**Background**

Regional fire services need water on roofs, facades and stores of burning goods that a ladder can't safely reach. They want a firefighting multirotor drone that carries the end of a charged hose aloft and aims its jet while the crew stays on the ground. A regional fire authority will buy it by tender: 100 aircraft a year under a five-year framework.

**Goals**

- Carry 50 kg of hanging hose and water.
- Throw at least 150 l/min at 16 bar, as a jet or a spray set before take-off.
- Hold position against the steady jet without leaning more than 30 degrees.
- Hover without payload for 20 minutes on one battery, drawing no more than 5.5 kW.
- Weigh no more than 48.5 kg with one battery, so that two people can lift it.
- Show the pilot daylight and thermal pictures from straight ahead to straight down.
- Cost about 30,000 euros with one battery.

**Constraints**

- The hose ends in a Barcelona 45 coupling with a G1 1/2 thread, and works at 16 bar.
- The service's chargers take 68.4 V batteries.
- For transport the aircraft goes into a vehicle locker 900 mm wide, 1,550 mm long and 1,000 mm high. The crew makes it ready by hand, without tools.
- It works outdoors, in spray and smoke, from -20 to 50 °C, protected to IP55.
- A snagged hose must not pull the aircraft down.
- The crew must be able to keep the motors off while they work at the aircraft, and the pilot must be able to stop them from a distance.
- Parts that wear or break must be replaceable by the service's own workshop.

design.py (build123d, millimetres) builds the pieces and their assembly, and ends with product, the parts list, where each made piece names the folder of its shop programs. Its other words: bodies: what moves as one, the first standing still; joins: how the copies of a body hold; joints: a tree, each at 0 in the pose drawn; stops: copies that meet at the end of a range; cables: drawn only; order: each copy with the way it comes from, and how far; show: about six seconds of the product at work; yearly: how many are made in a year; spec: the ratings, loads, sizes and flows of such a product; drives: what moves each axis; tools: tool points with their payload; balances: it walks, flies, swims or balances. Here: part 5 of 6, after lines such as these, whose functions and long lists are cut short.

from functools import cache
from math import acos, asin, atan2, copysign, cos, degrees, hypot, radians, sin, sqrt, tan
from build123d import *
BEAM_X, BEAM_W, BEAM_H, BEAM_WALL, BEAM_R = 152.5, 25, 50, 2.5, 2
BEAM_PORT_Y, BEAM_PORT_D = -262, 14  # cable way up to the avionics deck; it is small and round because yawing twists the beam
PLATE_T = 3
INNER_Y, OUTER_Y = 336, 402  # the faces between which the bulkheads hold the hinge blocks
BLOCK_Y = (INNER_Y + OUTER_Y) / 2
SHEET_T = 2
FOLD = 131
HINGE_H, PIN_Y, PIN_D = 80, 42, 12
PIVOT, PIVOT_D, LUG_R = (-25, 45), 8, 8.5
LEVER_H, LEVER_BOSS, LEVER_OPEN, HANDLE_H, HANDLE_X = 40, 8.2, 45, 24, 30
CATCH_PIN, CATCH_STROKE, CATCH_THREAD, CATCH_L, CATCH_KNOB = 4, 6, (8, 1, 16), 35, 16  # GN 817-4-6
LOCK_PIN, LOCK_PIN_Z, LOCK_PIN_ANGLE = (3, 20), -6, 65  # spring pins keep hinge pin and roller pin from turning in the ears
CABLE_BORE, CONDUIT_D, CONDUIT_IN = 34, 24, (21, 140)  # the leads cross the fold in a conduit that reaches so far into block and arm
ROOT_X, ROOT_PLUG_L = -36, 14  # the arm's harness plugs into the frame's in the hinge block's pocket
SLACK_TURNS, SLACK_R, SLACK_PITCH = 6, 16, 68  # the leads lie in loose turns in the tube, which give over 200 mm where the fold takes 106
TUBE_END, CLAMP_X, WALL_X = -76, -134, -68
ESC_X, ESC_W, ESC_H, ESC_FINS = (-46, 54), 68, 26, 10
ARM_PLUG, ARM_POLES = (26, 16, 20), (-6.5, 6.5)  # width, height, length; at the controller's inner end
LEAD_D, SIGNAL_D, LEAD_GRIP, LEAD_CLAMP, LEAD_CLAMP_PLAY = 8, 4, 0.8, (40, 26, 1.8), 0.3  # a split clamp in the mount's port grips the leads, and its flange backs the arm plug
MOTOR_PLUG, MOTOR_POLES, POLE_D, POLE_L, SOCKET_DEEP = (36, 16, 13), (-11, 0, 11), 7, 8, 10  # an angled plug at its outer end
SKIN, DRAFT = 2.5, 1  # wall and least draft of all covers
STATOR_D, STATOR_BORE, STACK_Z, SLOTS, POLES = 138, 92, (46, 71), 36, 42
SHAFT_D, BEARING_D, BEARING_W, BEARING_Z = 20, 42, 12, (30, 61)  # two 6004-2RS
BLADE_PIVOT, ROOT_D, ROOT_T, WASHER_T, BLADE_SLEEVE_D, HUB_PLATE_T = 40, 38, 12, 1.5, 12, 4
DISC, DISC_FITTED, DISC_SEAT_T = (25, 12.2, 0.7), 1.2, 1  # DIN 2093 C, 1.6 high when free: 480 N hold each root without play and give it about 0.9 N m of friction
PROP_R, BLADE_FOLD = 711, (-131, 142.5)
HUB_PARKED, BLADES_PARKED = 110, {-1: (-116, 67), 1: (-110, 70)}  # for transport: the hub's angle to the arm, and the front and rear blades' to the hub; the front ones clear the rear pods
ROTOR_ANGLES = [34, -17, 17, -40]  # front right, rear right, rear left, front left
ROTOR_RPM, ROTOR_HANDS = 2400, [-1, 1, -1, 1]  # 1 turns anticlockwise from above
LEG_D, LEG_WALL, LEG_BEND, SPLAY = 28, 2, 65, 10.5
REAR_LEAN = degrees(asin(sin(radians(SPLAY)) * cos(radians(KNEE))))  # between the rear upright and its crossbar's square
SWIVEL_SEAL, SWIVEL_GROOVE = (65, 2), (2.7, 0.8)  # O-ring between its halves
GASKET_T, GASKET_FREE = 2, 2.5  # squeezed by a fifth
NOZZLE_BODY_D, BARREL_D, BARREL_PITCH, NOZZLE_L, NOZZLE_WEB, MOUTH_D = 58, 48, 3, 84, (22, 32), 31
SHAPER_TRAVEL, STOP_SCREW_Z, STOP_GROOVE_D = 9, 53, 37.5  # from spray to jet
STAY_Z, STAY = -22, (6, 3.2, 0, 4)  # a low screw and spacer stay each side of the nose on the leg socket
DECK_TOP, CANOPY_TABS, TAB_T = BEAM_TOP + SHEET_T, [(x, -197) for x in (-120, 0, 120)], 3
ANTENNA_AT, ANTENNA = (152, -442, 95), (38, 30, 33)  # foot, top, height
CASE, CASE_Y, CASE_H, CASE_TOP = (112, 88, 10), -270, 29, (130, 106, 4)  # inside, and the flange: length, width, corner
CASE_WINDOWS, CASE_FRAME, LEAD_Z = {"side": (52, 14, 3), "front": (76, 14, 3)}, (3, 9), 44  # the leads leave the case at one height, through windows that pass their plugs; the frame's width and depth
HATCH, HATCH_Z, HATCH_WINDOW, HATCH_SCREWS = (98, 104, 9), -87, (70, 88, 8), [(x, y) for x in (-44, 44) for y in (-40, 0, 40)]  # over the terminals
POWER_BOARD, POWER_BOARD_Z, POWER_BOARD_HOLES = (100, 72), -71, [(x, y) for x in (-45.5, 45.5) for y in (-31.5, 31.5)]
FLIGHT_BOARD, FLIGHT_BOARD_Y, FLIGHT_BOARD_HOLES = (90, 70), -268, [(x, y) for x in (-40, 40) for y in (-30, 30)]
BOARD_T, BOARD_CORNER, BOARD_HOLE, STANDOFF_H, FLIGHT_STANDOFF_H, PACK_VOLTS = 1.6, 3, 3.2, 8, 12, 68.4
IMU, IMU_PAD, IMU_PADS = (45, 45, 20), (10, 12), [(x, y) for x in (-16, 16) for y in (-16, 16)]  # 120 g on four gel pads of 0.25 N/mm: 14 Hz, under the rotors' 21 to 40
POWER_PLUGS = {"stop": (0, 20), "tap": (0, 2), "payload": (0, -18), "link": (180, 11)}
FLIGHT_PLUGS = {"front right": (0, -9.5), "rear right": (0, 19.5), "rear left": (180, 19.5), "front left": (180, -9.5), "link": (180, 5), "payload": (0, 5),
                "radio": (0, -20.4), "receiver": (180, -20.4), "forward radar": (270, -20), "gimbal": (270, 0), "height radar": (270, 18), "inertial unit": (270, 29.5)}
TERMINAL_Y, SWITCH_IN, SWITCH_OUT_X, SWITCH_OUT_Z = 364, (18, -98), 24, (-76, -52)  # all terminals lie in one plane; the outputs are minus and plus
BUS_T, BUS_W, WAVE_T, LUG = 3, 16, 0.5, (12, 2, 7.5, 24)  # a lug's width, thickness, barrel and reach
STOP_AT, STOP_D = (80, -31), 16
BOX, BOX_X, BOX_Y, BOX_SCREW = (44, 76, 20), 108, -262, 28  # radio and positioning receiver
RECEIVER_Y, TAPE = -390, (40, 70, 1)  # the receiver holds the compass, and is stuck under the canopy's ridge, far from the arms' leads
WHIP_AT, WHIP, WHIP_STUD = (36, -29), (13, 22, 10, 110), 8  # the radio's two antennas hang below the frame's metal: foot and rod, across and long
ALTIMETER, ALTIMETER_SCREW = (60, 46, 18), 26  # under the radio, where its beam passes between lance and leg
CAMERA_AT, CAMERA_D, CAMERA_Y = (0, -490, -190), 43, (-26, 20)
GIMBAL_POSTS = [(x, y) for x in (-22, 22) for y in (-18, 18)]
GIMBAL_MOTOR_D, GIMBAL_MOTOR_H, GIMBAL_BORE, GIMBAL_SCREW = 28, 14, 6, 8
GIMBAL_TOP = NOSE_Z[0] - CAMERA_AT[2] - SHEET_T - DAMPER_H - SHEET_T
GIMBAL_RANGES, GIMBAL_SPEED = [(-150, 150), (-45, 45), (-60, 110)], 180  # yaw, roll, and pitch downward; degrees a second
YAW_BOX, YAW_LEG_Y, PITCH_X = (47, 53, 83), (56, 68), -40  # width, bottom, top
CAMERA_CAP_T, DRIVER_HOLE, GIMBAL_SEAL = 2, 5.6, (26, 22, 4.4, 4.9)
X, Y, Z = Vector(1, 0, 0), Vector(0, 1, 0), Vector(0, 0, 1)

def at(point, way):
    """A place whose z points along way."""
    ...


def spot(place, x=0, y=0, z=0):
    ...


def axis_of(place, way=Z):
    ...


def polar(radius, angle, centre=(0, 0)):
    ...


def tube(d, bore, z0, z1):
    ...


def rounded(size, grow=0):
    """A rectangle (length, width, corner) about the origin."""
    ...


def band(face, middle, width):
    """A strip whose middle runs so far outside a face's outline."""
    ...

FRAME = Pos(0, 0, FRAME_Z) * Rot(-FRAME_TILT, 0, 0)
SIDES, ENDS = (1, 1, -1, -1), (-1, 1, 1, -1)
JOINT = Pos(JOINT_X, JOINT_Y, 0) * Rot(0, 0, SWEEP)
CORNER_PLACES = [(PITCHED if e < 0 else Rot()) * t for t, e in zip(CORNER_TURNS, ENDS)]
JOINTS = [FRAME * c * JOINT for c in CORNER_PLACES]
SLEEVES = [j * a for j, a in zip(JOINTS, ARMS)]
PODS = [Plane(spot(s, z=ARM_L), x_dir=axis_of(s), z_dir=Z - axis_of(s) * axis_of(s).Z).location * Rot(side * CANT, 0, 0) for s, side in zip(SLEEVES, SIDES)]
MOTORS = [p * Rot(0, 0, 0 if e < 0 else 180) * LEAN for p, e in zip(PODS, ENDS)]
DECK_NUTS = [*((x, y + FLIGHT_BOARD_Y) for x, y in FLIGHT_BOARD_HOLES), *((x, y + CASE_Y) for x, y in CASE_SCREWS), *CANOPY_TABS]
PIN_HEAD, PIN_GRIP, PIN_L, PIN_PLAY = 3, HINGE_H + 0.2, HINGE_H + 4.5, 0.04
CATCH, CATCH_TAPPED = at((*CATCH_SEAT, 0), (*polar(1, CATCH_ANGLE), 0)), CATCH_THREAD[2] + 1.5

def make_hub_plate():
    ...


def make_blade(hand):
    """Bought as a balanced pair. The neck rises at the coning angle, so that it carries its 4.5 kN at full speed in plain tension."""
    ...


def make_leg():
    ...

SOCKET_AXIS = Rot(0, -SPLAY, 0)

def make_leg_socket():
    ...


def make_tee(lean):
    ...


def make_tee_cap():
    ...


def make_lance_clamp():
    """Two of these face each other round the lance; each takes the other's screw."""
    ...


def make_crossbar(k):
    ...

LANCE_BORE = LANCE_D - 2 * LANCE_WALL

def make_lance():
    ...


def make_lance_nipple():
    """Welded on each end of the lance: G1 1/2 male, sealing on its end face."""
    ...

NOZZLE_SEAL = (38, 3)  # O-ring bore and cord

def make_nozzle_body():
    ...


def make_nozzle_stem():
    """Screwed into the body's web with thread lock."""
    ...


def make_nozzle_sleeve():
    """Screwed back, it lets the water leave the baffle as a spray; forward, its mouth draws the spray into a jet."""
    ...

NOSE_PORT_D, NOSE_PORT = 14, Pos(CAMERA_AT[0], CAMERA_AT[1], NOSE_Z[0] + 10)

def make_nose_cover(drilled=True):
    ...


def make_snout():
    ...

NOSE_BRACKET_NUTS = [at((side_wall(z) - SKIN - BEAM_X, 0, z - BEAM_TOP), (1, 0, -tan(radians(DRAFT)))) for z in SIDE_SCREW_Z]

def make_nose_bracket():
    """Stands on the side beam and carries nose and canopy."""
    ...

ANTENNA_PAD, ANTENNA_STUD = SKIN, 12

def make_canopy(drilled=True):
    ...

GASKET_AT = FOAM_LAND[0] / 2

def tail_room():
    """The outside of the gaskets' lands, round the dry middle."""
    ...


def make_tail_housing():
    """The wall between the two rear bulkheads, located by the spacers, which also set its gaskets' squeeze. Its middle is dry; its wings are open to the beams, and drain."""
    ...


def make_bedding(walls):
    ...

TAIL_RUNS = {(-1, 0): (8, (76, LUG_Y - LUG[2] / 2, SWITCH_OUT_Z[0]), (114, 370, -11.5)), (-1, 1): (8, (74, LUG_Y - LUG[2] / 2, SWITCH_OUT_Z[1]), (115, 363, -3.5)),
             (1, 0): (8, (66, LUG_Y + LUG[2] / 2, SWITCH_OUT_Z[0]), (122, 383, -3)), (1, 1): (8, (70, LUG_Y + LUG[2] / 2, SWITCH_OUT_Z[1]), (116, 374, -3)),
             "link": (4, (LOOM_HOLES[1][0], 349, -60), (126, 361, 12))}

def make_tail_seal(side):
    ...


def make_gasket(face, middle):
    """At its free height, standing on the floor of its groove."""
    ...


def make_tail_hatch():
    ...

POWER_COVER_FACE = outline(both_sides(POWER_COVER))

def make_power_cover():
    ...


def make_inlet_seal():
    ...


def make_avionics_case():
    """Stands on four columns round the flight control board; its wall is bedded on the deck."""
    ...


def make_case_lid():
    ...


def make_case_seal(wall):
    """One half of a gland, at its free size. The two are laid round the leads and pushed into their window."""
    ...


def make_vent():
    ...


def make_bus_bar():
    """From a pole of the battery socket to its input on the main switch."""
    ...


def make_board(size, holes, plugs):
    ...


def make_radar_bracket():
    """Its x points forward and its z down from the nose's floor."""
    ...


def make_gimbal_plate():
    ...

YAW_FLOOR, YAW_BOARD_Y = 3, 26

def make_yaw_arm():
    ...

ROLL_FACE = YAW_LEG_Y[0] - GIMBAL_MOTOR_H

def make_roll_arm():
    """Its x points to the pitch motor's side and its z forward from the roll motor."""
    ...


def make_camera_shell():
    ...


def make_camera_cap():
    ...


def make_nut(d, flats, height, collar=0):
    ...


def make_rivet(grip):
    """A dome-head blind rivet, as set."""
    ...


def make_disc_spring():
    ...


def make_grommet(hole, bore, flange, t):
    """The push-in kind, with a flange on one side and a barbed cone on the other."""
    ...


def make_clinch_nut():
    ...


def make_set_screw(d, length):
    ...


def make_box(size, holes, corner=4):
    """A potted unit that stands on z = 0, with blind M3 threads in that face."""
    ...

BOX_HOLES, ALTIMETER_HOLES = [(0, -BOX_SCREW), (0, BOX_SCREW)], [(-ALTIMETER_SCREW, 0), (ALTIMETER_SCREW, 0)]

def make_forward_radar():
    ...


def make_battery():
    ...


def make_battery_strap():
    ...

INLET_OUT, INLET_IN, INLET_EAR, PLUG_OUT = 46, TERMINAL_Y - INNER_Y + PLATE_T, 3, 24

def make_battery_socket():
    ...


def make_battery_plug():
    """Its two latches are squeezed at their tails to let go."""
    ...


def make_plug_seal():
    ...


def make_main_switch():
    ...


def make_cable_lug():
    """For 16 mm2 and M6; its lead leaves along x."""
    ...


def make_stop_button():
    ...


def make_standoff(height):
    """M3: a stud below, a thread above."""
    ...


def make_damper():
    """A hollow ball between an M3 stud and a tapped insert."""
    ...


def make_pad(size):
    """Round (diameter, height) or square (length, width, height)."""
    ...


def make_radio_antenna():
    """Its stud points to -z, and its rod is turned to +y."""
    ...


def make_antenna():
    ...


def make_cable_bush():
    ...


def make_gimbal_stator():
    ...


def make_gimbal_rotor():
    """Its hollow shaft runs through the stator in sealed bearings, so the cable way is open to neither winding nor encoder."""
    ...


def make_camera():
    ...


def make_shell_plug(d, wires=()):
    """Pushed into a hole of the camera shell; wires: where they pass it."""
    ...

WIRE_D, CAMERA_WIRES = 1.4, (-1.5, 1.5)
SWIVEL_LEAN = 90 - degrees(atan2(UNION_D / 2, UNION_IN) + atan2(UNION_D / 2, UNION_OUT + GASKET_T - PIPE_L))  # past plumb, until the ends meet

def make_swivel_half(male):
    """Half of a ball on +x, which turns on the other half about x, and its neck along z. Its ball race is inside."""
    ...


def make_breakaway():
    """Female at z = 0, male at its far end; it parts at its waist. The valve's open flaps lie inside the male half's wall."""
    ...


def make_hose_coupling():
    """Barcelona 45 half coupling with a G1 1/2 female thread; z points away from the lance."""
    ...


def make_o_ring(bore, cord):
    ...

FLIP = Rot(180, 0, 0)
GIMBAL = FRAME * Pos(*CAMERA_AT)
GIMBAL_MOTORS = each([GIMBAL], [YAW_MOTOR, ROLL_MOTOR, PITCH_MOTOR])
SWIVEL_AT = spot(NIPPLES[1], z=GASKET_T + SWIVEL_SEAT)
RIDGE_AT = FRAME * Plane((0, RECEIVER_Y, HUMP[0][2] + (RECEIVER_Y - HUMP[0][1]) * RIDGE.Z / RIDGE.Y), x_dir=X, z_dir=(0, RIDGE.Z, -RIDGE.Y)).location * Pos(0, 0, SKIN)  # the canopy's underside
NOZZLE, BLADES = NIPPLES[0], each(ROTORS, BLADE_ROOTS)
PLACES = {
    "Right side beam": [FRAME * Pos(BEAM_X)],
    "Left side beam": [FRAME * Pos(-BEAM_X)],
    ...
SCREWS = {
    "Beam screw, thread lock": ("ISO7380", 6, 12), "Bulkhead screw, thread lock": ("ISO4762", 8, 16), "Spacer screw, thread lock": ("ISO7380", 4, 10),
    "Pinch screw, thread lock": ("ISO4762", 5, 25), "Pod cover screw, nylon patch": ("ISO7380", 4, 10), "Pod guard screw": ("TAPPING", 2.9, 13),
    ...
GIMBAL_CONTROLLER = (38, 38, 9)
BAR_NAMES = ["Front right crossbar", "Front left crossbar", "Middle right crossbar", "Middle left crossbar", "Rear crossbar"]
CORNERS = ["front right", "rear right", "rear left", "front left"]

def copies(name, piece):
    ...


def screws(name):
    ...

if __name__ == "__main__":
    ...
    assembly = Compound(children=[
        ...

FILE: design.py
        *copies("Disc spring seat", tube(ROOT_D - 2, DISC[1], 0, DISC_SEAT_T)),  # Disc spring seat
        *copies("Blade disc spring", make_disc_spring()),  # Blade disc spring
        *copies("Propeller blade CW", make_blade(-1)),  # Propeller blade CW
        *copies("Propeller blade CCW", make_blade(1)),  # Propeller blade CCW
        *copies("Hub plate", make_hub_plate()),  # Hub plate
        *screws("Blade bolt, thread lock"),  # Blade bolt, thread lock
        *copies("Leg", make_leg()),  # Leg
        *copies("Leg socket", make_leg_socket()),  # Leg socket
        *screws("Saddle bolt"),  # Saddle bolt
        *copies("Saddle nut", make_nut(6, 10, 5.2, 1.8)),  # Saddle nut
        *screws("Leg bolt"),  # Leg bolt
        *copies("Leg nut", make_nut(5, 8, 4.7, 1.5)),  # Leg nut
        *copies("Front tee", make_tee(SPLAY)),  # Front tee
        *copies("Arch tee", make_tee(0)),  # Arch tee
        *copies("Rear tee", make_tee(REAR_LEAN)),  # Rear tee
        *copies("Tee cap", make_tee_cap()),  # Tee cap
        *screws("Tee screw, thread lock"),  # Tee screw, thread lock
        *copies("Front right crossbar", make_crossbar(0)),  # Front right crossbar
        *copies("Front left crossbar", make_crossbar(1)),  # Front left crossbar
        *copies("Middle right crossbar", make_crossbar(2)),  # Middle right crossbar
        *copies("Middle left crossbar", make_crossbar(3)),  # Middle left crossbar
        *copies("Rear crossbar", make_crossbar(4)),  # Rear crossbar
        *copies("Crossbar rivet", make_rivet(6.2)),  # Crossbar rivet
        *copies("Lance clamp", make_lance_clamp()),  # Lance clamp
        *screws("Lance clamp screw, thread lock"),  # Lance clamp screw, thread lock
        *copies("Lance", make_lance()),  # Lance
        *copies("Lance nipple", make_lance_nipple()),  # Lance nipple
        *copies("Pipe gasket", tube(46, LANCE_BORE + 1, 0, GASKET_FREE)),  # Pipe gasket
        *copies("Swivel inlet", make_swivel_half(False)),  # Swivel inlet
        *copies("Swivel outlet", make_swivel_half(True)),  # Swivel outlet
        *copies("Swivel O-ring", make_o_ring(*SWIVEL_SEAL)),  # Swivel O-ring
        *copies("Breakaway coupling", make_breakaway()),  # Breakaway coupling
        *copies("Hose coupling", make_hose_coupling()),  # Hose coupling
        *copies("Nozzle body", make_nozzle_body()),  # Nozzle body
        *copies("Nozzle stem", make_nozzle_stem()),  # Nozzle stem
        *copies("Nozzle O-ring", make_o_ring(*NOZZLE_SEAL)),  # Nozzle O-ring
        *copies("Nozzle sleeve", make_nozzle_sleeve()),  # Nozzle sleeve
        *copies("Nozzle stop screw, thread lock", make_set_screw(5, 10)),  # Nozzle stop screw, thread lock
        *screws("Spacer screw, thread lock"),  # Spacer screw, thread lock
        *copies("Tail housing", make_tail_housing()),  # Tail housing
        *copies("Tail gasket", make_gasket(tail_room(), -GASKET_AT)),  # Tail gasket
        *copies("Main switch", make_main_switch()),  # Main switch
        *screws("Switch screw, thread lock"),  # Switch screw, thread lock
        *copies("Bus bar", make_bus_bar()),  # Bus bar
        *copies("Terminal wave washer", tube(16, 8.4, 0, WAVE_T)),  # Terminal wave washer
        *screws("Terminal screw"),  # Terminal screw
        *copies("Cable lug", make_cable_lug()),  # Cable lug
        *copies("Lug wave washer", tube(12, 6.4, 0, WAVE_T)),  # Lug wave washer
        *screws("Lug screw"),  # Lug screw
        *copies("Right tail seal", make_tail_seal(1)),  # Right tail seal
        *copies("Left tail seal", make_tail_seal(-1)),  # Left tail seal
        *copies("Tail hatch", make_tail_hatch()),  # Tail hatch
        *copies("Hatch gasket", make_gasket(rounded(HATCH_WINDOW), GASKET_AT)),  # Hatch gasket
        *screws("Hatch screw, nylon patch"),  # Hatch screw, nylon patch
        *copies("Membrane vent", make_vent()),  # Membrane vent
        *copies("Stop button", make_stop_button()),  # Stop button
        *copies("Stop button nut", make_nut(STOP_D, 19, 3)),  # Stop button nut
        *copies("Battery socket", make_battery_socket()),  # Battery socket
        *copies("Battery plug", make_battery_plug()),  # Battery plug
        *copies("Battery plug seal", make_plug_seal()),  # Battery plug seal
        *screws("Socket screw, thread lock"),  # Socket screw, thread lock
        *copies("Standoff", make_standoff(STANDOFF_H)),  # Standoff
        *copies("Power board", make_board(POWER_BOARD, POWER_BOARD_HOLES, POWER_PLUGS)),  # Power board
        *screws("Board screw, thread lock"),  # Board screw, thread lock
        *copies("Power cover", make_power_cover()),  # Power cover
        *copies("Power cover gasket", make_gasket(POWER_COVER_FACE, -GASKET_AT)),  # Power cover gasket
        *copies("Inlet seal", make_inlet_seal()),  # Inlet seal
        *screws("Power cover screw, thread lock"),  # Power cover screw, thread lock
        *copies("Battery", make_battery()),  # Battery
        *copies("Battery strap", make_battery_strap()),  # Battery strap
        *copies("Damper", make_damper()),  # Damper
        *copies("Flight board standoff", make_standoff(FLIGHT_STANDOFF_H)),  # Flight board standoff
        *copies("Flight control board", make_board(FLIGHT_BOARD, FLIGHT_BOARD_HOLES, FLIGHT_PLUGS)),  # Flight control board
        *copies("Avionics case", make_avionics_case()),  # Avionics case
        *copies("Case bedding", make_bedding(band(rounded(CASE), SKIN / 2, SKIN))),  # Case bedding
        *copies("Case side seal", make_case_seal("side")),  # Case side seal
        *copies("Case front seal", make_case_seal("front")),  # Case front seal
        *copies("Case gasket", make_gasket(rounded(CASE), GASKET_AT)),  # Case gasket
        *copies("Case lid", make_case_lid()),  # Case lid
        *screws("Case screw, nylon patch"),  # Case screw, nylon patch
        *copies("Radio", make_box(BOX, BOX_HOLES)),  # Radio
        *copies("Radio antenna", make_radio_antenna()),  # Radio antenna
        *copies("Radio antenna nut", make_nut(WHIP_STUD, 11, 3)),  # Radio antenna nut
        *copies("Gel pad", make_pad(IMU_PAD)),  # Gel pad
        *copies("Inertial unit", make_box(IMU, [])),  # Inertial unit
        *copies("Receiver tape", make_pad(TAPE)),  # Receiver tape
        *copies("RTK receiver", make_box(BOX, [])),  # RTK receiver
        *copies("Height radar", make_box(ALTIMETER, ALTIMETER_HOLES)),  # Height radar
        *screws("Unit screw, nylon patch"),  # Unit screw, nylon patch
        *copies("Nose cover", make_nose_cover()),  # Nose cover
        *copies("Snout", make_snout()),  # Snout
        *copies("Nose grommet", make_grommet(NOSE_PORT_D, GIMBAL_BORE - 1, 18, SKIN)),  # Nose grommet
        *copies("Nose bracket", make_nose_bracket()),  # Nose bracket
        *screws("Nose screw"),  # Nose screw
        *copies("Nose spacer", tube(*STAY)),  # Nose spacer
        *screws("Nose stay screw, nylon patch"),  # Nose stay screw, nylon patch
        *copies("Clinch nut", make_clinch_nut()),  # Clinch nut
        *copies("Canopy", make_canopy()),  # Canopy
        *screws("Cover side screw, nylon patch"),  # Cover side screw, nylon patch
        *screws("Canopy tab screw, nylon patch"),  # Canopy tab screw, nylon patch
        *copies("RTK antenna", make_antenna()),  # RTK antenna
        *copies("Antenna nut", make_nut(ANTENNA_STUD, 17, 4)),  # Antenna nut
        *copies("Radar bracket", make_radar_bracket()),  # Radar bracket
        *copies("Forward radar", make_forward_radar()),  # Forward radar
        *screws("Damper screw, nylon patch"),  # Damper screw, nylon patch
        *copies("Gimbal plate", make_gimbal_plate()),  # Gimbal plate
        *copies("Cable bush", make_cable_bush()),  # Cable bush
        *copies("Gimbal motor stator", make_gimbal_stator()),  # Gimbal motor stator
        *copies("Gimbal motor rotor", make_gimbal_rotor()),  # Gimbal motor rotor
        *copies("Gimbal motor seal", tube(*GIMBAL_SEAL)),  # Gimbal motor seal
        *screws("Gimbal stator screw, thread lock"),  # Gimbal stator screw, thread lock
        *screws("Gimbal rotor screw, thread lock"),  # Gimbal rotor screw, thread lock
        *copies("Yaw arm", make_yaw_arm()),  # Yaw arm
        *copies("Gimbal controller", make_box(GIMBAL_CONTROLLER, [])),  # Gimbal controller
        *copies("Roll arm", make_roll_arm()),  # Roll arm
        *copies("Camera shell", make_camera_shell()),  # Camera shell
        *copies("Camera", make_camera()),  # Camera
        *copies("Camera cap", make_camera_cap()),  # Camera cap
        *copies("Blanking plug", make_shell_plug(DRIVER_HOLE)),  # Blanking plug
        *copies("Camera grommet", make_shell_plug(GIMBAL_BORE, CAMERA_WIRES)),  # Camera grommet
    ])


# ---------------------------------------------------------------- bodies and joints

def n(name, *numbers):
    """Copies of a piece: those numbered, or all."""
    return [f"{name}-{k}" for k in numbers or range(1, len(PLACES[name]) + 1)]


def of(k, *names):
    """The copies of these pieces that belong to corner k."""
    return [copy for name in names for copy in n(name)[k * len(PLACES[name]) // 4:(k + 1) * len(PLACES[name]) // 4]]


def one(k, name):
    return of(k, name)[0]


ARM_TUBES, ARM_CLIPS = ([f"{corner.capitalize()} arm {name}-1" for corner in CORNERS] for name in ("tube", "clip"))
ARM_SLEEVES = ["Front arm sleeve-1", "Rear arm sleeve-1", "Rear arm sleeve-2", "Front arm sleeve-2"]
MOUNTS = ["Front motor mount-1", "Rear motor mount-1", "Rear motor mount-2", "Front motor mount-2"]
BLADE_PAIRS = [n("Propeller blade CCW" if hand > 0 else "Propeller blade CW")[k // 2 * 2:k // 2 * 2 + 2] for k, hand in enumerate(ROTOR_HANDS)]
BEAMS, GIMBAL_AXES = ["Right side beam-1", "Left side beam-1"], ["gimbal yaw", "gimbal roll", "gimbal pitch"]
BODIES, AXES, STOPS, DRIVES, JOINS = {"frame": ["Rear bulkhead-1"]}, [], [], [], []


def axis(name, kind, on, place, **more):
    AXES.append({"name": name, "type": kind, "on": on, "moves": name, "at": place.position, "axis": axis_of(place), **more})


def stop(joint, value, *between):
    STOPS.append({"joint": joint, "at": value, "between": between})


def parked(k):
    """Where rotor and blades stand before their arm folds."""
    inward = -axis_of(PODS[k], X)
    angle = ROTOR_HANDS[k] * (degrees(atan2(inward.Y, inward.X)) - ROTOR_ANGLES[k]) + HUB_PARKED
    return {f"{CORNERS[k]} rotor": round(angle) % 360, **{f"{CORNERS[k]} blade {b}": value for b, value in enumerate(BLADES_PARKED[ENDS[k]], 1)}}


for k, corner in enumerate(CORNERS):
    arm, latch, catch, rotor = (f"{corner} {word}" for word in ("arm", "latch", "catch", "rotor"))
    block_, lever_, roller_, case_, bolt_, hub_ = (one(k, name) for name in ("Hinge block", "Latch lever", "Latch roller", "Catch body", "Catch pin", "Propeller hub"))
    BODIES[arm] = [ARM_SLEEVES[k], ARM_TUBES[k], MOUNTS[k], *of(
        k, "Hinge pin", "Hinge circlip", "Roller pin", "Roller circlip", "Ear spring pin", "Latch roller", "Sleeve mouth bush", "Arm rivet", "Dowel", "Lead clamp", "Pinch screw, thread lock",
        "Pod cover", "Pod cover screw, nylon patch", "Pod guard", "Pod guard screw", "Speed controller", "Arm socket", "Arm plug", "Motor socket", "Motor plug",
        "Controller screw, thread lock", "Motor base", "Motor screw, thread lock", "Motor stator", "Motor winding", "Bearing outer ring", "Bearing spacer", "Bearing circlip")]
    BODIES[rotor] = of(k, "Motor shaft", "Bearing inner ring", "Shaft spacer", "Shaft retainer", "Retainer screw, thread lock", "Motor rotor ring", "Bell cap", "Ring spring pin", "Propeller hub", "Hub screw, thread lock",
                       "Blade sleeve", "Blade washer", "Disc spring seat", "Blade disc spring", "Hub plate", "Blade bolt, thread lock")
    BODIES[latch], BODIES[catch] = [lever_, case_], [bolt_]
    axis(latch, "hinge", "frame", JOINTS[k] * Pos(*PIVOT), range=[0, LEVER_OPEN], after={catch: CATCH_STROKE}, holds_by=[bolt_, roller_])
    axis(catch, "slide", latch, JOINTS[k] * CATCH, range=[0, CATCH_STROKE], holds_by=[case_, bolt_])  # a spring inside the plunger shoots its pin
    axis(arm, "hinge", "frame", JOINTS[k] * Pos(0, -PIN_Y) * FLIP, range=[0, FOLD], after={**parked(k), catch: CATCH_STROKE, latch: LEVER_OPEN}, holds_by=[lever_, roller_])  # folded, the bumpers in its clip hold it instead
    axis(rotor, "hinge", arm, MOTORS[k] * Pos(0, 0, BEARING_Z[1]) * (Rot() if ROTOR_HANDS[k] > 0 else FLIP))
    stop(latch, 0, lever_, roller_)
    stop(latch, LEVER_OPEN, lever_, block_)
    stop(arm, 0, ARM_SLEEVES[k], block_)
    stop(arm, FOLD, ARM_TUBES[k], ARM_CLIPS[k])
    DRIVES.append({"joint": rotor, "by": of(k, "Motor stator", "Motor rotor ring"), "rated": 19, "peak": 34, "speed": 6 * ROTOR_RPM})
    for b, blade_ in enumerate(BLADE_PAIRS[k]):
        name = f"{corner} blade {b + 1}"
        BODIES[name] = [blade_]
        axis(name, "hinge", rotor, BLADES[2 * k + b] * (Rot() if ROTOR_HANDS[k] > 0 else FLIP), range=BLADE_FOLD, holds_by=[of(k, "Blade washer")[2 * b + 1], blade_])
        stop(name, BLADE_FOLD[0], blade_, hub_)
        stop(name, BLADE_FOLD[1], blade_, one(k, "Hub plate"))
    JOINS += [*([bush, block_, "press"] for bush in of(k, "Hinge bush")), *([ring, one(k, "Motor shaft"), "press"] for ring in of(k, "Bearing inner ring")),
              [ARM_TUBES[k], ARM_SLEEVES[k], "glue"], [ARM_TUBES[k], MOUNTS[k], "clamp"], [*of(k, "Motor stator", "Motor base"), "glue"],
              [*of(k, "Motor rotor ring", "Bell cap"), "glue"], *([bumper_, ARM_CLIPS[k], "snap"] for bumper_ in of(k, "Clip bumper")), [one(k, "Outer window edging"), BEAMS[SIDES[k] < 0], "snap"],
              *([rivet_, held, "stake"] for rivet_ in of(k, "Clip rivet") for held in (ARM_CLIPS[k], BEAMS[SIDES[k] < 0])),  # blind rivets, set by their mandrels
              *([socket_, one(k, "Speed controller"), "glue"] for socket_ in of(k, "Arm socket", "Motor socket")),
              *([pin_, held, "press"] for pin_ in of(k, "Ring spring pin") for held in of(k, "Motor rotor ring", "Bell cap")),
              *([pin_, held, "press"] for pin_, shaft_ in zip(of(k, "Ear spring pin"), of(k, "Hinge pin", "Roller pin")) for held in (ARM_SLEEVES[k], shaft_)),
              [one(k, "Friction ring"), block_, "press"], *([held, block_, "glue"] for held in of(k, "Latch buffer", "Block mouth bush")), [one(k, "Sleeve mouth bush"), ARM_SLEEVES[k], "glue"],
              *([dowel_, held, "press"] for dowel_, held in zip(of(k, "Dowel"), (ARM_SLEEVES[k], MOUNTS[k], MOUNTS[k]))),
              *([pin_, held, "press"] for pin_ in of(k, "Block spring pin") for held in (block_, BEAMS[SIDES[k] < 0])),
              [one(k, "Blade strap"), BEAMS[SIDES[k] < 0], "tie"]]

for k, (name, carried) in enumerate(zip(GIMBAL_AXES, (["Yaw arm-1", "Gimbal controller-1"], ["Roll arm-1", *n("Cable bush", 2, 3)], ["Camera shell-1", "Camera-1", "Camera cap-1", "Camera grommet-1", *n("Blanking plug")]))):
    next_motor = [*n("Gimbal motor stator", k + 2), *n("Gimbal motor seal", k + 2), *n("Gimbal stator screw, thread lock", 2 * k + 3, 2 * k + 4)] if k < 2 else []
    BODIES[name] = [*carried, *n("Gimbal motor rotor", k + 1), *n("Gimbal rotor screw, thread lock", 2 * k + 1, 2 * k + 2), *next_motor]
    axis(name, "hinge", ["frame", *GIMBAL_AXES][k], GIMBAL_MOTORS[k] * Pos(0, 0, GIMBAL_MOTOR_H / 2), range=GIMBAL_RANGES[k])
    DRIVES.append({"joint": name, "by": [*n("Gimbal motor stator", k + 1), *n("Gimbal motor rotor", k + 1)], "rated": 0.06, "peak": 0.12, "speed": GIMBAL_SPEED})

SPRAY = -360 * SHAPER_TRAVEL / BARREL_PITCH
BODIES["nozzle"] = ["Nozzle sleeve-1", *n("Nozzle stop screw, thread lock")]
axis("nozzle", "screw", "frame", NOZZLE, pitch=BARREL_PITCH, range=[SPRAY, 0], holds_by=["Nozzle O-ring-1", "Nozzle sleeve-1"])
stop("nozzle", SPRAY, "Nozzle sleeve-1", "Nozzle body-1")
stop("nozzle", 0, "Nozzle stop screw, thread lock-1", "Nozzle body-1")

BODIES["hose swivel"] = ["Swivel outlet-1", "Breakaway coupling-1", "Hose coupling-1", *n("Pipe gasket", 3, 4)]
axis("hose swivel", "hinge", "frame", at(SWIVEL_AT, X), range=[-SWIVEL_LEAN, 180 + SWIVEL_LEAN], holds_by="load")
for end in (-SWIVEL_LEAN, 180 + SWIVEL_LEAN):
    stop("hose swivel", end, "Breakaway coupling-1", "Swivel inlet-1")

LEG_TEES = n("Front tee") + n("Arch tee") + n("Rear tee")
CROSSBARS = [f"{name}-1" for name in BAR_NAMES + BAR_NAMES[-1:]]
NUT_SHEETS = ["Avionics deck-1"] * len(DECK_NUTS) + [bracket for bracket in n("Nose bracket") for _ in NOSE_BRACKET_NUTS] + ["Gimbal plate-1"] * len(GIMBAL_POSTS)
JOINS += [*([nut_, sheet_, "press"] for nut_, sheet_ in zip(n("Clinch nut"), NUT_SHEETS)), *([spacer_, "Nose cover-1", "glue"] for spacer_ in n("Nose spacer")),
          *([edging_, beam_, "snap"] for name in ("Inner window edging", "Deck port edging") for edging_, beam_ in zip(n(name), BEAMS)),
          ["Deck grommet-1", "Avionics deck-1", "snap"], ["Nose grommet-1", "Nose cover-1", "snap"], ["Battery plug-1", "Battery socket-1", "snap"], *([grommet_, "Rear bulkhead-1", "snap"] for grommet_ in n("Bulkhead grommet"))]
JOINS += [*([copy, f"Leg-{k % 2 + 1}", "clamp"] for k, tee_ in enumerate(LEG_TEES) for copy in (tee_, f"Tee cap-{k + 1}")),
          *([bar, tee_, "glue"] for bar, tee_ in zip(CROSSBARS, LEG_TEES)), *([bar, clamp_, "glue"] for bar, clamp_ in zip(CROSSBARS, n("Lance clamp"))),
          *([clamp_, "Lance-1", "clamp"] for clamp_ in n("Lance clamp")), *([nipple_, "Lance-1", "weld"] for nipple_ in n("Lance nipple")),  # TIG fillet
          ["Swivel inlet-1", "Lance nipple-2", "glue"],  # high-strength thread lock, so that a hose that pulls sideways can't unscrew the elbow
          ["Snout-1", "Nose cover-1", "glue"], *([bush, plate, "glue"] for bush, plate in zip(n("Cable bush"), ("Gimbal plate-1", "Roll arm-1", "Roll arm-1"))),
          *([f"{a}-1", f"{b}-1", "glue"] for a, b in (
              ("Right tail seal", "Tail housing"), ("Left tail seal", "Tail housing"), ("Hatch gasket", "Tail hatch"),
              ("Power cover gasket", "Power cover"), ("Inlet seal", "Battery socket"), ("Case bedding", "Avionics deck"), ("Case bedding", "Avionics case"), ("Case gasket", "Avionics case"))),
          *([gasket_, "Tail housing-1", "glue"] for gasket_ in n("Tail gasket")), *([pad_, held, "glue"] for pad_ in n("Gel pad") for held in ("Case lid-1", "Inertial unit-1")),
          *(["Receiver tape-1", held, "glue"] for held in ("Canopy-1", "RTK receiver-1")), ["Camera cap-1", "Camera shell-1", "glue"],
          *([plug_, "Camera shell-1", "press"] for plug_ in n("Blanking plug") + n("Camera grommet")),
          *([seal_, "Avionics case-1", "snap"] for seal_ in n("Case side seal") + n("Case front seal")), *([vent_, cover_, "glue"] for vent_, cover_ in zip(n("Membrane vent"), ("Tail hatch-1", "Case lid-1"))),
          ["Gimbal controller-1", "Yaw arm-1", "glue"], ["Camera-1", "Camera shell-1", "glue"],
          *([strap_, "Battery-1", "tie"] for strap_ in n("Battery strap"))]  # webbing through the tray's slots, drawn tight by a cam buckle


# ---------------------------------------------------------------- order of assembly

AFT, RIGHT, ABOVE = axis_of(FRAME, Y), X, axis_of(FRAME)


def put(copies_, way=None, travel=None):
    return [{"put": copies_, **({"from": way, "travel": travel} if way else {})}]


def along(name, numbers=(), travel=None, way=Z):
    """Steps that bring copies in along their own axis, those of one direction together."""
    steps = {}
    for copy in numbers or n(name):
        direction = axis_of(PLACES[name][int(copy.rsplit("-", 1)[1]) - 1], way)
        steps.setdefault(tuple(round(v, 3) + 0 for v in direction), (direction, []))[1].append(copy)
    return [step for direction, copies_ in steps.values() for step in put(copies_, direction, travel or SCREWS[name][2] + 4)]


def group(name, steps, way=None, travel=None):
    return [{"group": name, "steps": steps}, *put([f"@{name}"], way, travel)]


def poured(*names):
    return [{"put": [copy], "in_place": "poured"} for name in names for copy in n(name)]


def hinge_steps(k):
    block_ = [*put(of(k, "Hinge block")), *along("Friction ring", of(k, "Friction ring"), 50), *along("Hinge bush", of(k, "Hinge bush"), 30),
              *put(of(k, "Latch buffer", "Block mouth bush"), axis_of(JOINTS[k], X), 10), *along("Block spring pin", of(k, "Block spring pin"), 15)]
    return [*put(of(k, "Outer window edging"), SIDES[k] * RIGHT, 6), *group(f"{CORNERS[k]} hinge block", block_, SIDES[k] * RIGHT, 30)]


def clinch(sheet):
    return along("Clinch nut", [nut for nut, held in zip(n("Clinch nut"), NUT_SHEETS) if held == sheet], 4)


def motor_steps(k):
    up = axis_of(MOTORS[k])
    outer, inner = of(k, "Bearing outer ring"), of(k, "Bearing inner ring")
    bell = [*put(of(k, "Bell cap")), *put(of(k, "Motor shaft"), -up, 30), *put(of(k, "Propeller hub"), up, 20),
            *along("Hub screw, thread lock", of(k, "Hub screw, thread lock"), 30), *put(of(k, "Motor rotor ring"), -up, 10), *along("Ring spring pin", of(k, "Ring spring pin"), 8)]
    return group(f"{CORNERS[k]} motor", [
        *put(of(k, "Motor base")), *put([outer[1], inner[1]], -up, 60), *put(of(k, "Bearing spacer", "Shaft spacer"), -up, 50), *put([outer[0], inner[0]], -up, 35), *put(of(k, "Bearing circlip"), -up, 20),
        *put(of(k, "Motor stator", "Motor winding"), up, 35), *group(f"{CORNERS[k]} bell", bell, up, 50),
        *put(of(k, "Shaft retainer"), -up, 20), *along("Retainer screw, thread lock", of(k, "Retainer screw, thread lock"), 32)], axis_of(PODS[k]), 45)

def pin_steps(k, name):
    lock = [step for pin_, held in zip(of(k, "Ear spring pin"), ("Hinge", "Roller")) if held == name for step in along("Ear spring pin", [pin_], LOCK_PIN[1] + 4)]
    return [*along(f"{name} pin", of(k, f"{name} pin"), PIN_L + 2), *along(f"{name} circlip", of(k, f"{name} circlip"), 8, -Z), *lock]


def arm_steps(k):
    out, up, spin, rivets = axis_of(PODS[k], X), axis_of(PODS[k]), axis_of(MOTORS[k]), of(k, "Arm rivet")
    washers, dowels, jaws = of(k, "Blade washer"), of(k, "Dowel"), of(k, "Root jaw")
    controller = [*put(of(k, "Speed controller")), *put(of(k, "Motor socket"), out, 15), *put(of(k, "Arm socket"), -out, 15), *put(of(k, "Arm plug"), -out, 15),
                  *along("Lead clamp", of(k, "Lead clamp"), 15)]
    arm_ = [*put([MOUNTS[k]]), *along("Dowel", dowels[1:], 12), *put([ARM_TUBES[k]], -out, 65), *along("Pinch screw, thread lock", of(k, "Pinch screw, thread lock")), *along("Arm rivet", rivets[2:], 15),
            *group(f"{CORNERS[k]} sleeve", [*put([ARM_SLEEVES[k]]), *along("Dowel", dowels[:1], 15)], -out, 90), *along("Arm rivet", rivets[:2], 15), *along("Sleeve mouth bush", of(k, "Sleeve mouth bush"), 10),
            *along("Latch roller", of(k, "Latch roller"), 30, Y), *pin_steps(k, "Roller"),
            *put(of(k, "Pod cover"), up, 60), *along("Pod cover screw, nylon patch", of(k, "Pod cover screw, nylon patch"), 30), *motor_steps(k), *along("Motor screw, thread lock", of(k, "Motor screw, thread lock")),
            {"group": f"{CORNERS[k]} controller", "steps": controller}, {"put": [f"@{CORNERS[k]} controller"], "path": [(WALL_X - TUBE_END + 1) * out, -40 * up]},
            *along("Controller screw, thread lock", of(k, "Controller screw, thread lock")),
            {"put": of(k, "Motor plug"), "path": [(POLE_L + 1) * out, -50 * up]},
            *put(of(k, "Pod guard"), -up, 60), *along("Pod guard screw", of(k, "Pod guard screw"), 70),
            *put(of(k, "Blade sleeve"), spin, 10), *put(washers[0::2], spin, 20), *put(BLADE_PAIRS[k], spin, 20), *put(washers[1::2], spin, 10),
            *put(of(k, "Disc spring seat"), spin, 10), *put(of(k, "Blade disc spring"), spin, 10), *put(of(k, "Hub plate"), spin, 10), *along("Blade bolt, thread lock", of(k, "Blade bolt, thread lock"))]
    return [*along("Root socket", of(k, "Root socket"), HINGE_H, Y), *along("Root plug", of(k, "Root plug"), 60),
            *along("Root jaw", jaws, HINGE_H / 2), *along("Jaw screw", of(k, "Jaw screw"), 60),
            *group(f"{CORNERS[k]} arm", arm_, axis_of(JOINTS[k], X), 40), *pin_steps(k, "Hinge"),
            {"put": of(k, "Latch lever"), "turn": {"at": spot(JOINTS[k], *PIVOT), "axis": axis_of(JOINTS[k]), "angle": LEVER_OPEN - 1}, "from": axis_of(JOINTS[k], (X + Y).normalized()), "travel": 40},
            *pin_steps(k, "Lever"), *put(of(k, "Catch body", "Catch pin"), axis_of(JOINTS[k] * CATCH), 25)]


def cap_steps(*numbers):
    return [step for k in numbers for step in (*along("Tee cap", n("Tee cap", k), 25, -Z), *along("Tee screw, thread lock", n("Tee screw, thread lock", 2 * k - 1, 2 * k), 30))]


def gear_steps():
    lance_ = [*put(["Lance-1"]), *along("Lance nipple", travel=20), *along("Pipe gasket", n("Pipe gasket", 1, 2), 5), *put(["Swivel inlet-1", "Swivel outlet-1", "Swivel O-ring-1"], Y, 20),
              *along("Pipe gasket", n("Pipe gasket", 3), 5), *along("Breakaway coupling", travel=20), *along("Pipe gasket", n("Pipe gasket", 4), 5), *along("Hose coupling", travel=20), *along("Nozzle body", travel=20),
              *along("Nozzle stem", travel=70), *along("Nozzle O-ring", travel=40), *along("Nozzle sleeve", travel=80), *along("Nozzle stop screw, thread lock", travel=12)]
    rivets = lambda *numbers: along("Crossbar rivet", n("Crossbar rivet", *numbers), 15)
    return group("landing gear", [
        *put(["Leg-2"]), *put(LEG_TEES[1::2], RIGHT, 20), *cap_steps(2, 4, 6), *put(CROSSBARS[1::2], RIGHT, 60), *rivets(2, 4, 6), *put(n("Lance clamp", 2, 4), RIGHT, 40), *rivets(8, 10),
        *group("lance", lance_, RIGHT, 25), *put(n("Lance clamp", 1, 3), RIGHT, 25), *along("Lance clamp screw, thread lock"), *put(CROSSBARS[0:4:2], RIGHT, 40), *rivets(7, 9),
        *put(LEG_TEES[0::2], RIGHT, 60), *rivets(1, 3, 5), *put(["Leg-1"], RIGHT, 20), *cap_steps(1, 3, 5),
        *along("Leg socket", travel=55, way=axis_of(SOCKET_AXIS)), *along("Leg bolt"), *along("Leg nut", travel=12)], -ABOVE, 50)


def gimbal_steps():
    motor = lambda k: [f"Gimbal motor {part}-{k}" for part in ("stator", "rotor", "seal")]
    pair = lambda name, k, travel=None: along(name, n(name, 2 * k - 1, 2 * k), travel)
    camera_ = [*put(["Camera shell-1"]), *along("Camera grommet", travel=10, way=-Z), *put(motor(3), -RIGHT, 10), *pair("Gimbal rotor screw, thread lock", 3, 55), *put(["Camera-1"], Y, 50),
               *along("Camera cap", travel=5), *along("Blanking plug", travel=6)]
    return group("gimbal", [
        *put(["Gimbal plate-1"]), *clinch("Gimbal plate-1"), *along("Cable bush", n("Cable bush", 1), 5), *put(n("Damper"), ABOVE, 8), *put(motor(1), -ABOVE, 10), *pair("Gimbal stator screw, thread lock", 1), *put(["Yaw arm-1"], -ABOVE, 10),
        *pair("Gimbal rotor screw, thread lock", 1, 45), *put(["Gimbal controller-1"], -ABOVE, 30), *put(motor(2), -AFT, 20), *pair("Gimbal stator screw, thread lock", 2, 20), *put(["Roll arm-1"], -AFT, 10),
        *along("Cable bush", n("Cable bush", 2, 3), 5), *pair("Gimbal rotor screw, thread lock", 2), *group("camera", camera_, RIGHT, 10), *pair("Gimbal stator screw, thread lock", 3)], -ABOVE, 10)


SPACER_SCREWS, BULKHEAD_SCREWS = n("Spacer screw, thread lock"), n("Bulkhead screw, thread lock")
ORDER = [
    *put(["Rear bulkhead-1"]), *along("Bulkhead grommet", travel=8), *put(["Main switch-1"], AFT, 10), *along("Switch screw, thread lock"), *put(["Battery socket-1"], -AFT, 50), *along("Socket screw, thread lock"),
    *put(n("Bus bar"), AFT, 15), *along("Terminal wave washer", travel=15), *along("Terminal screw"), *put(BEAMS, -AFT, 160), *put(["Front bulkhead-1"], -AFT, 160),
    *(step for k in range(4) for step in hinge_steps(k)), *({"put": of(k, "Beam screw, thread lock"), "path": [-SIDES[k] * 40 * RIGHT, 80 * ABOVE]} for k in range(4)),
    *along("Bulkhead screw, thread lock", BULKHEAD_SCREWS[0::4] + BULKHEAD_SCREWS[1::4]),
    *along("Spacer", n("Spacer")[:4], 10), *put(n("Spacer")[4:], AFT, 10), *along("Spacer screw, thread lock", SPACER_SCREWS[:4] + SPACER_SCREWS[8:14]),
    *along("Radio antenna", travel=12), *along("Radio antenna nut", travel=12), *put(["Front bulkhead-2"], -AFT, 90),
    *group("tail housing", [*put(["Tail housing-1"]), *put(["Tail gasket-1"], -AFT, 5), *put(["Tail gasket-2"], AFT, 5)], AFT, 160), *put(n("Inner window edging", 1), -RIGHT, 6), *put(n("Inner window edging", 2), RIGHT, 6),
    *put(n("Cable lug")[:4], AFT, 20), *put(n("Cable lug")[4:], AFT, 20), *along("Lug wave washer", travel=10), *along("Lug screw"), *poured("Right tail seal", "Left tail seal"),
    *group("tail", [*put(["Tail plate-1"]), *put(["Stop button-1"], AFT, 25), *along("Stop button nut", travel=20)], AFT, 100),
    *along("Bulkhead screw, thread lock", BULKHEAD_SCREWS[2::4] + BULKHEAD_SCREWS[3::4]), *along("Spacer screw, thread lock", SPACER_SCREWS[4:8] + SPACER_SCREWS[14:]),
    *along("Beam plug", travel=55, way=Y),
    *group("hatch", [*put(["Tail hatch-1"]), *put(["Hatch gasket-1"], -AFT, 5), *put(["Membrane vent-1"], AFT, 5)], AFT, 10), *along("Hatch screw, nylon patch"),
    *put(n("Standoff"), -AFT, 8), *put(["Power board-1"], -AFT, 10), *along("Board screw, thread lock", n("Board screw, thread lock")[:4]),
    *put(["Inlet seal-1"], -AFT, 12), *group("power cover", [*put(["Power cover-1"]), *put(["Power cover gasket-1"], AFT, 5)], -AFT, INLET_OUT + 4), *along("Power cover screw, thread lock", travel=40),
    *group("avionics", [*put(["Avionics deck-1"]), *clinch("Avionics deck-1"), *along("Deck grommet", travel=8), *put(["Height radar-1"], -ABOVE, 10), *put(["Radio-1"], ABOVE, 10), *along("Unit screw, nylon patch", n("Unit screw, nylon patch")[:4]),
                        *put(n("Flight board standoff"), ABOVE, 8), *put(["Flight control board-1"], ABOVE, 10), *along("Board screw, thread lock", n("Board screw, thread lock")[4:]), *put(["Avionics case-1"], ABOVE, 35)], ABOVE, 25),
    *poured("Case bedding"), *put(["Case gasket-1"], ABOVE, 5),
    *put(["Battery tray-1"], ABOVE, 10), *along("Sheet rivet", travel=15), *along("Deck port edging", travel=8),
    *put(ARM_CLIPS[:2], RIGHT, 10), *put(ARM_CLIPS[2:], -RIGHT, 10), *along("Clip rivet", travel=15), *along("Clip bumper", travel=12), *({"put": [strap_], "in_place": "wound"} for strap_ in n("Blade strap")),
    *gear_steps(), *along("Saddle bolt"), *along("Saddle nut", travel=12),
    *group("nose", [*put(["Nose cover-1"]), *put(["Snout-1"], -AFT, 30), *along("Nose spacer", travel=10, way=-Z),
                    *(step for bracket_ in n("Nose bracket") for step in group(bracket_.lower(), [*put([bracket_]), *clinch(bracket_)], AFT, 30)), *along("Cover side screw, nylon patch", n("Cover side screw, nylon patch")[:4]),
                    *group("radar", [*put(["Radar bracket-1"]), *put(["Forward radar-1"], -AFT, 10), *along("Unit screw, nylon patch", n("Unit screw, nylon patch")[4:])], -ABOVE, 35),
                    *gimbal_steps(), *along("Damper screw, nylon patch"), *along("Nose grommet", travel=8)], -AFT, 90), *along("Nose screw"), *along("Nose stay screw, nylon patch"),
    *(step for name in ("Case side seal", "Case front seal") for k, half in enumerate(n(name)) for step in along(name, [half], CASE_FRAME[1], Z * (-1) ** k)),
    *put(["Case lid-1"], ABOVE, 5), *along("Case screw, nylon patch"), *put(["Membrane vent-2"], ABOVE, 5), *along("Gel pad", travel=5), *along("Inertial unit", travel=5),
    *group("canopy", [*put(["Canopy-1"]), *put(n("RTK antenna"), ABOVE, 20), *along("Antenna nut", travel=12), *along("Receiver tape", travel=5), *along("RTK receiver", travel=5)], ABOVE, 90),
    *along("Cover side screw, nylon patch", n("Cover side screw, nylon patch")[4:]), *along("Canopy tab screw, nylon patch"),
    *(step for k in range(4) for step in arm_steps(k)),
    *put(["Battery-1"], ABOVE, 30), *({"put": [strap_], "in_place": "threaded"} for strap_ in n("Battery strap")), *put(["Battery plug-1", "Battery plug seal-1"], -AFT, 25),
]


# ---------------------------------------------------------------- cables

def run(place, corners, radius):
    """Points and directions along straights that arcs of this radius join."""
    corners = [spot(place, *c) for c in corners]
    ways = [(b - a).normalized() for a, b in zip(corners, corners[1:])]
    points = [(corners[0], ways[0])]
    for corner, a, b in zip(corners[1:], ways, ways[1:]):
        half = radians(a.get_angle(b)) / 2
        cut = max(radius * tan(half), 3)
        middle = [(corner + (b - a).normalized() * cut * tan(half / 2), (a + b).normalized())] if half > 0.4 else []
        points += [(corner - a * cut, a), *middle, (corner + b * cut, b)]
    points.append((corners[-1], ways[-1]))
    return [p for k, p in enumerate(points) if k == 0 or (p[0] - points[k - 1][0]).dot(p[1]) > 0.5]


def cable(d, colour, *stretches):
    return {"d": d, "finish": f"{colour} rubber", "through": [[body, *p] for body, points in stretches for p in points]}


def fixed(d, colour, corners, place=FRAME, body="frame"):
    return cable(d, colour, (body, run(place, corners, 3.4 * d)))


def sided(side, corners):
    return [(side * x, y, z) for x, y, z in corners]


PLUG_Y = {name: FLIGHT_BOARD_Y + along_ for name, (_, along_) in FLIGHT_PLUGS.items()}
PLUG_Z = {name: POWER_BOARD_Z + along_ for name, (_, along_) in POWER_PLUGS.items()}
ARM_LEADS = [(LEAD_D, "black", (-4.6, -3)), (LEAD_D, "red", (4.6, -3)), (SIGNAL_D, "grey", (0, 5))]  # diameter, colour, place in the bundle
BEAM_LANES = [(148, -11.5), (155, -3.5), (147, 6), (147, 12)]  # the front arm's two leads, the rear arm's signal cable, the link
PORT_WAYS = [polar(2.8, angle, (BEAM_X, BEAM_PORT_Y)) for angle in (240, 120, 0)]  # side by side in the beam's port: the front and the rear arm's signal cable, the link
BOARD_SIDE, BOARD_EDGE = FLIGHT_BOARD[0] / 2 - 2, FLIGHT_BOARD_Y - FLIGHT_BOARD[1] / 2 + 2  # the mouths of the flight control board's plugs
POWER_SIDE, POWER_Y = POWER_BOARD[0] / 2 - 2, INNER_Y - PLATE_T - STANDOFF_H - BOARD_T - 3  # and of the power board's


def to_window(k, lead):
    """An arm's lead from its lug or the flight control board to its hinge block's window in the beam."""
    end, across, (y, z) = ENDS[k], BLOCK_Y, ARM_LEADS[lead][2]
    if lead == 2:
        start, (x, lane), port = PLUG_Y[CORNERS[k]], BEAM_LANES[2], PORT_WAYS[end > 0]
        return [(BOARD_SIDE, start, LEAD_Z), (69, start, LEAD_Z), (87, start, 53), (*port, 53), (*port, lane), *([(x, -200, lane), (x, across, lane)] if end > 0 else [(BEAM_X, -across, lane)])]
    _, knee, window = TAIL_RUNS[end, lead]
    tail = [(SWITCH_OUT_X + LUG[3], *knee[1:]), knee, window]
    if end > 0:
        return tail
    (x, lane), turn_x = BEAM_LANES[lead], BEAM_LANES[1][0]
    return [*tail, (turn_x, window[1], lane), (turn_x, 290, lane), (x, 220, lane), (x, -230, lane), (BEAM_LANES[0][0], -330, lane), (BEAM_LANES[0][0], y - across - 1, z)]


def frame_lead(k, lead):
    """Through the beam to the root socket in the hinge block. It never flexes."""
    d, colour, (y, z) = ARM_LEADS[lead]
    end = ENDS[k]
    return cable(d, colour, ("frame", run(FRAME, sided(SIDES[k], [*to_window(k, lead), *(spot(CORNER_PLACES[end > 0] * JOINT, x, -y, end * z) for x in (-57 if end > 0 else -54, ROOT_X - SOCKET_DEEP))]), 3.3 * d)))


def arm_lead(k, lead):
    """From the root plug through conduit and tube to the arm plug. It lies in loose turns in the tube, which pay out as the arm folds."""
    d, colour, (y, z) = ARM_LEADS[lead]
    end, rise, steps, tube_way = ENDS[k], SLACK_PITCH / 4, 4 * SLACK_TURNS, axis_of(SLEEVES[k])
    inside = run(FRAME, sided(SIDES[k], [spot(CORNER_PLACES[end > 0] * JOINT, x, -y, end * z) for x in (ROOT_X + ROOT_PLUG_L, -8)]), 3.3 * d)
    offset = (SLEEVES[k].inverse() * Pos(inside[-1][0])).position
    start = degrees(atan2(offset.Y, offset.X))
    turns = [(spot(SLEEVES[k], *polar(hypot(y, z), start), CONDUIT_IN[1] / 2), tube_way)]
    for step in range(steps + 1):
        angle, radius = start + 90 * step, min(hypot(y, z) + 3 * min(step, steps - step), SLACK_R)
        tangent = (*polar(radius * radians(90) / rise * (0 < step < steps), angle + 90), 1)
        turns.append((spot(SLEEVES[k], *polar(radius, angle), CONDUIT_IN[1] + rise * (step + 1)), axis_of(SLEEVES[k], tangent).normalized()))
    pole = copysign(ARM_POLES[1], (PODS[k].inverse() * Pos(turns[-1][0])).position.Y) * (d == LEAD_D)
    clamped = [(spot(PODS[k], x, pole), tube_way) for x in (TUBE_END - 4, ESC_X[0] - ARM_PLUG[2])]
    return cable(d, colour, ("frame", inside), (f"{CORNERS[k]} arm", [*turns, *clamped]))


def conduit(k):
    """Corrugated polyamide, gripped by the root jaws; it slides in the arm, and keeps the leads from between the joint's faces."""
    return cable(CONDUIT_D, "black", ("frame", [(spot(JOINTS[k], x), axis_of(JOINTS[k], X)) for x in (-CONDUIT_IN[0], -8)]),
                 (f"{CORNERS[k]} arm", [(spot(SLEEVES[k], z=z), axis_of(SLEEVES[k])) for z in (CONDUIT_IN[1] / 2, CONDUIT_IN[1])]))


def phase_lead(k, y, colour):
    x = ESC_X[1] + MOTOR_PLUG[2] / 2
    top = spot(MOTORS[k], -ENDS[k] * x, -ENDS[k] * y, STACK_Z[0] - 5)
    return cable(8, colour, (f"{CORNERS[k]} arm", [(spot(PODS[k], x, y, MOTOR_PLUG[1] / 2), axis_of(PODS[k])), (top, axis_of(MOTORS[k]))]))


def link(side, plug):
    """From the power board through a beam to the flight control board."""
    d, knee, window = TAIL_RUNS["link"]
    (x, z), y, port, turn_x = BEAM_LANES[3], PLUG_Y[plug], PORT_WAYS[2], BEAM_LANES[1][0]
    start = [(POWER_SIDE, POWER_Y, PLUG_Z[plug]), *[(POWER_SIDE + 7, POWER_Y, PLUG_Z[plug])] * (PLUG_Z[plug] != knee[2]), (knee[0], POWER_Y, knee[2])]
    return fixed(d, "black", sided(side, [*start, knee, window, (turn_x, window[1], z), (turn_x, 290, z), (x, 220, z), (x, -200, z), (port[0], -240, z), (*port, z), (*port, 58),
                                          (92, y, 58), (68, y, LEAD_Z), (BOARD_SIDE, y, LEAD_Z)]))


def to_camera(z, to_end=True):
    """Through the hollow roll motor, along the roll arm and into the hollow pitch motor, or through it."""
    roll_ = run(GIMBAL, [(0, ROLL_FACE, z), (0, 33, z), (-30, 33, z), (-30, 33, 19 + z), (-48, 33, 19 + z), (-48, 0, 19 + z), (-48, 0, z), (PITCH_X + 4, 0, z)], 5)
    return [("gimbal roll", roll_), *[("gimbal pitch", run(GIMBAL, [(PITCH_X + GIMBAL_MOTOR_H, 0, z), (3 - CAMERA_D / 2, 0, z)], 5))] * to_end]


def down_the_leg(x, z, high):
    return [(x, 64 + z, high), (x, 64 + z, z), (x, YAW_LEG_Y[0] - 4, z)]


def gimbal_lead(x, z, *onward):
    """From the gimbal's controller to the roll motor, and on."""
    return cable(1.4, "black", ("gimbal yaw", run(GIMBAL, [(x, 53, 72 + z), *down_the_leg(x, z, 72 + z)], 5)), *onward)


YAW_WAYS, YAW_EXIT = [polar(1.6, 54 + 72 * k) for k in range(5)], GIMBAL_TOP - GIMBAL_MOTOR_H - YAW_FLOOR  # five cables pass the hollow yaw motor


def video_cable():
    x, y = YAW_WAYS[3]
    nose_ = [(BOX_X + 10, BOX_Y - BOX[1] / 2, 38), (BOX_X + 10, -320, 38), (BOX_X + 10, -345, 47), (30, -440, 47), (x, CAMERA_AT[1] + y, 47), (x, CAMERA_AT[1] + y, CAMERA_AT[2] + GIMBAL_TOP)]
    return cable(1.4, "blue", ("frame", run(FRAME, nose_, 8)), ("gimbal yaw", run(GIMBAL, [(x, y, YAW_EXIT), (x, y, 65), *down_the_leg(x, 1.5, 65)], 5)), *to_camera(1.5))


def in_frame(place, *point):
    return tuple(spot(FRAME.inverse() * place, *point))


def antenna_lead(whip, x, high):
    """From a radio antenna over the bulkhead to the radio."""
    start, knee = (in_frame(whip, 0, 0, -PLATE_T - z) for z in (6, 26))
    return fixed(2, "black", [start, knee, (*knee[:2], high), (x, knee[1], high), (x, -322, high), (x, -312, 33), (x, BOX_Y - BOX[1] / 2, 33)])


def receiver_lead(side):
    """From an RTK antenna to the receiver, inside the canopy."""
    x, y, z = in_frame(RIDGE_AT, side * BOX[0] / 2, 0, TAPE[2] + BOX[2] / 2)
    foot = (side * ANTENNA_AT[0], ANTENNA_AT[1])
    return fixed(3, "black", [(*foot, ANTENNA_AT[2] - ANTENNA_PAD - 7), (*foot, 58), (side * 110, y, 62), (side * 50, y, z), (x, y, z)])


RECEIVER_END = [in_frame(RIDGE_AT, 0, -BOX[1] / 2 - y, TAPE[2] + BOX[2] / 2) for y in (30, 0)]
IMU_X, IMU_Z = FLIGHT_PLUGS["inertial unit"][1], DECK_TOP + CASE_H + SHEET_T + IMU_PAD[1] + IMU[2] / 2
RADAR_X = FLIGHT_PLUGS["height radar"][1]
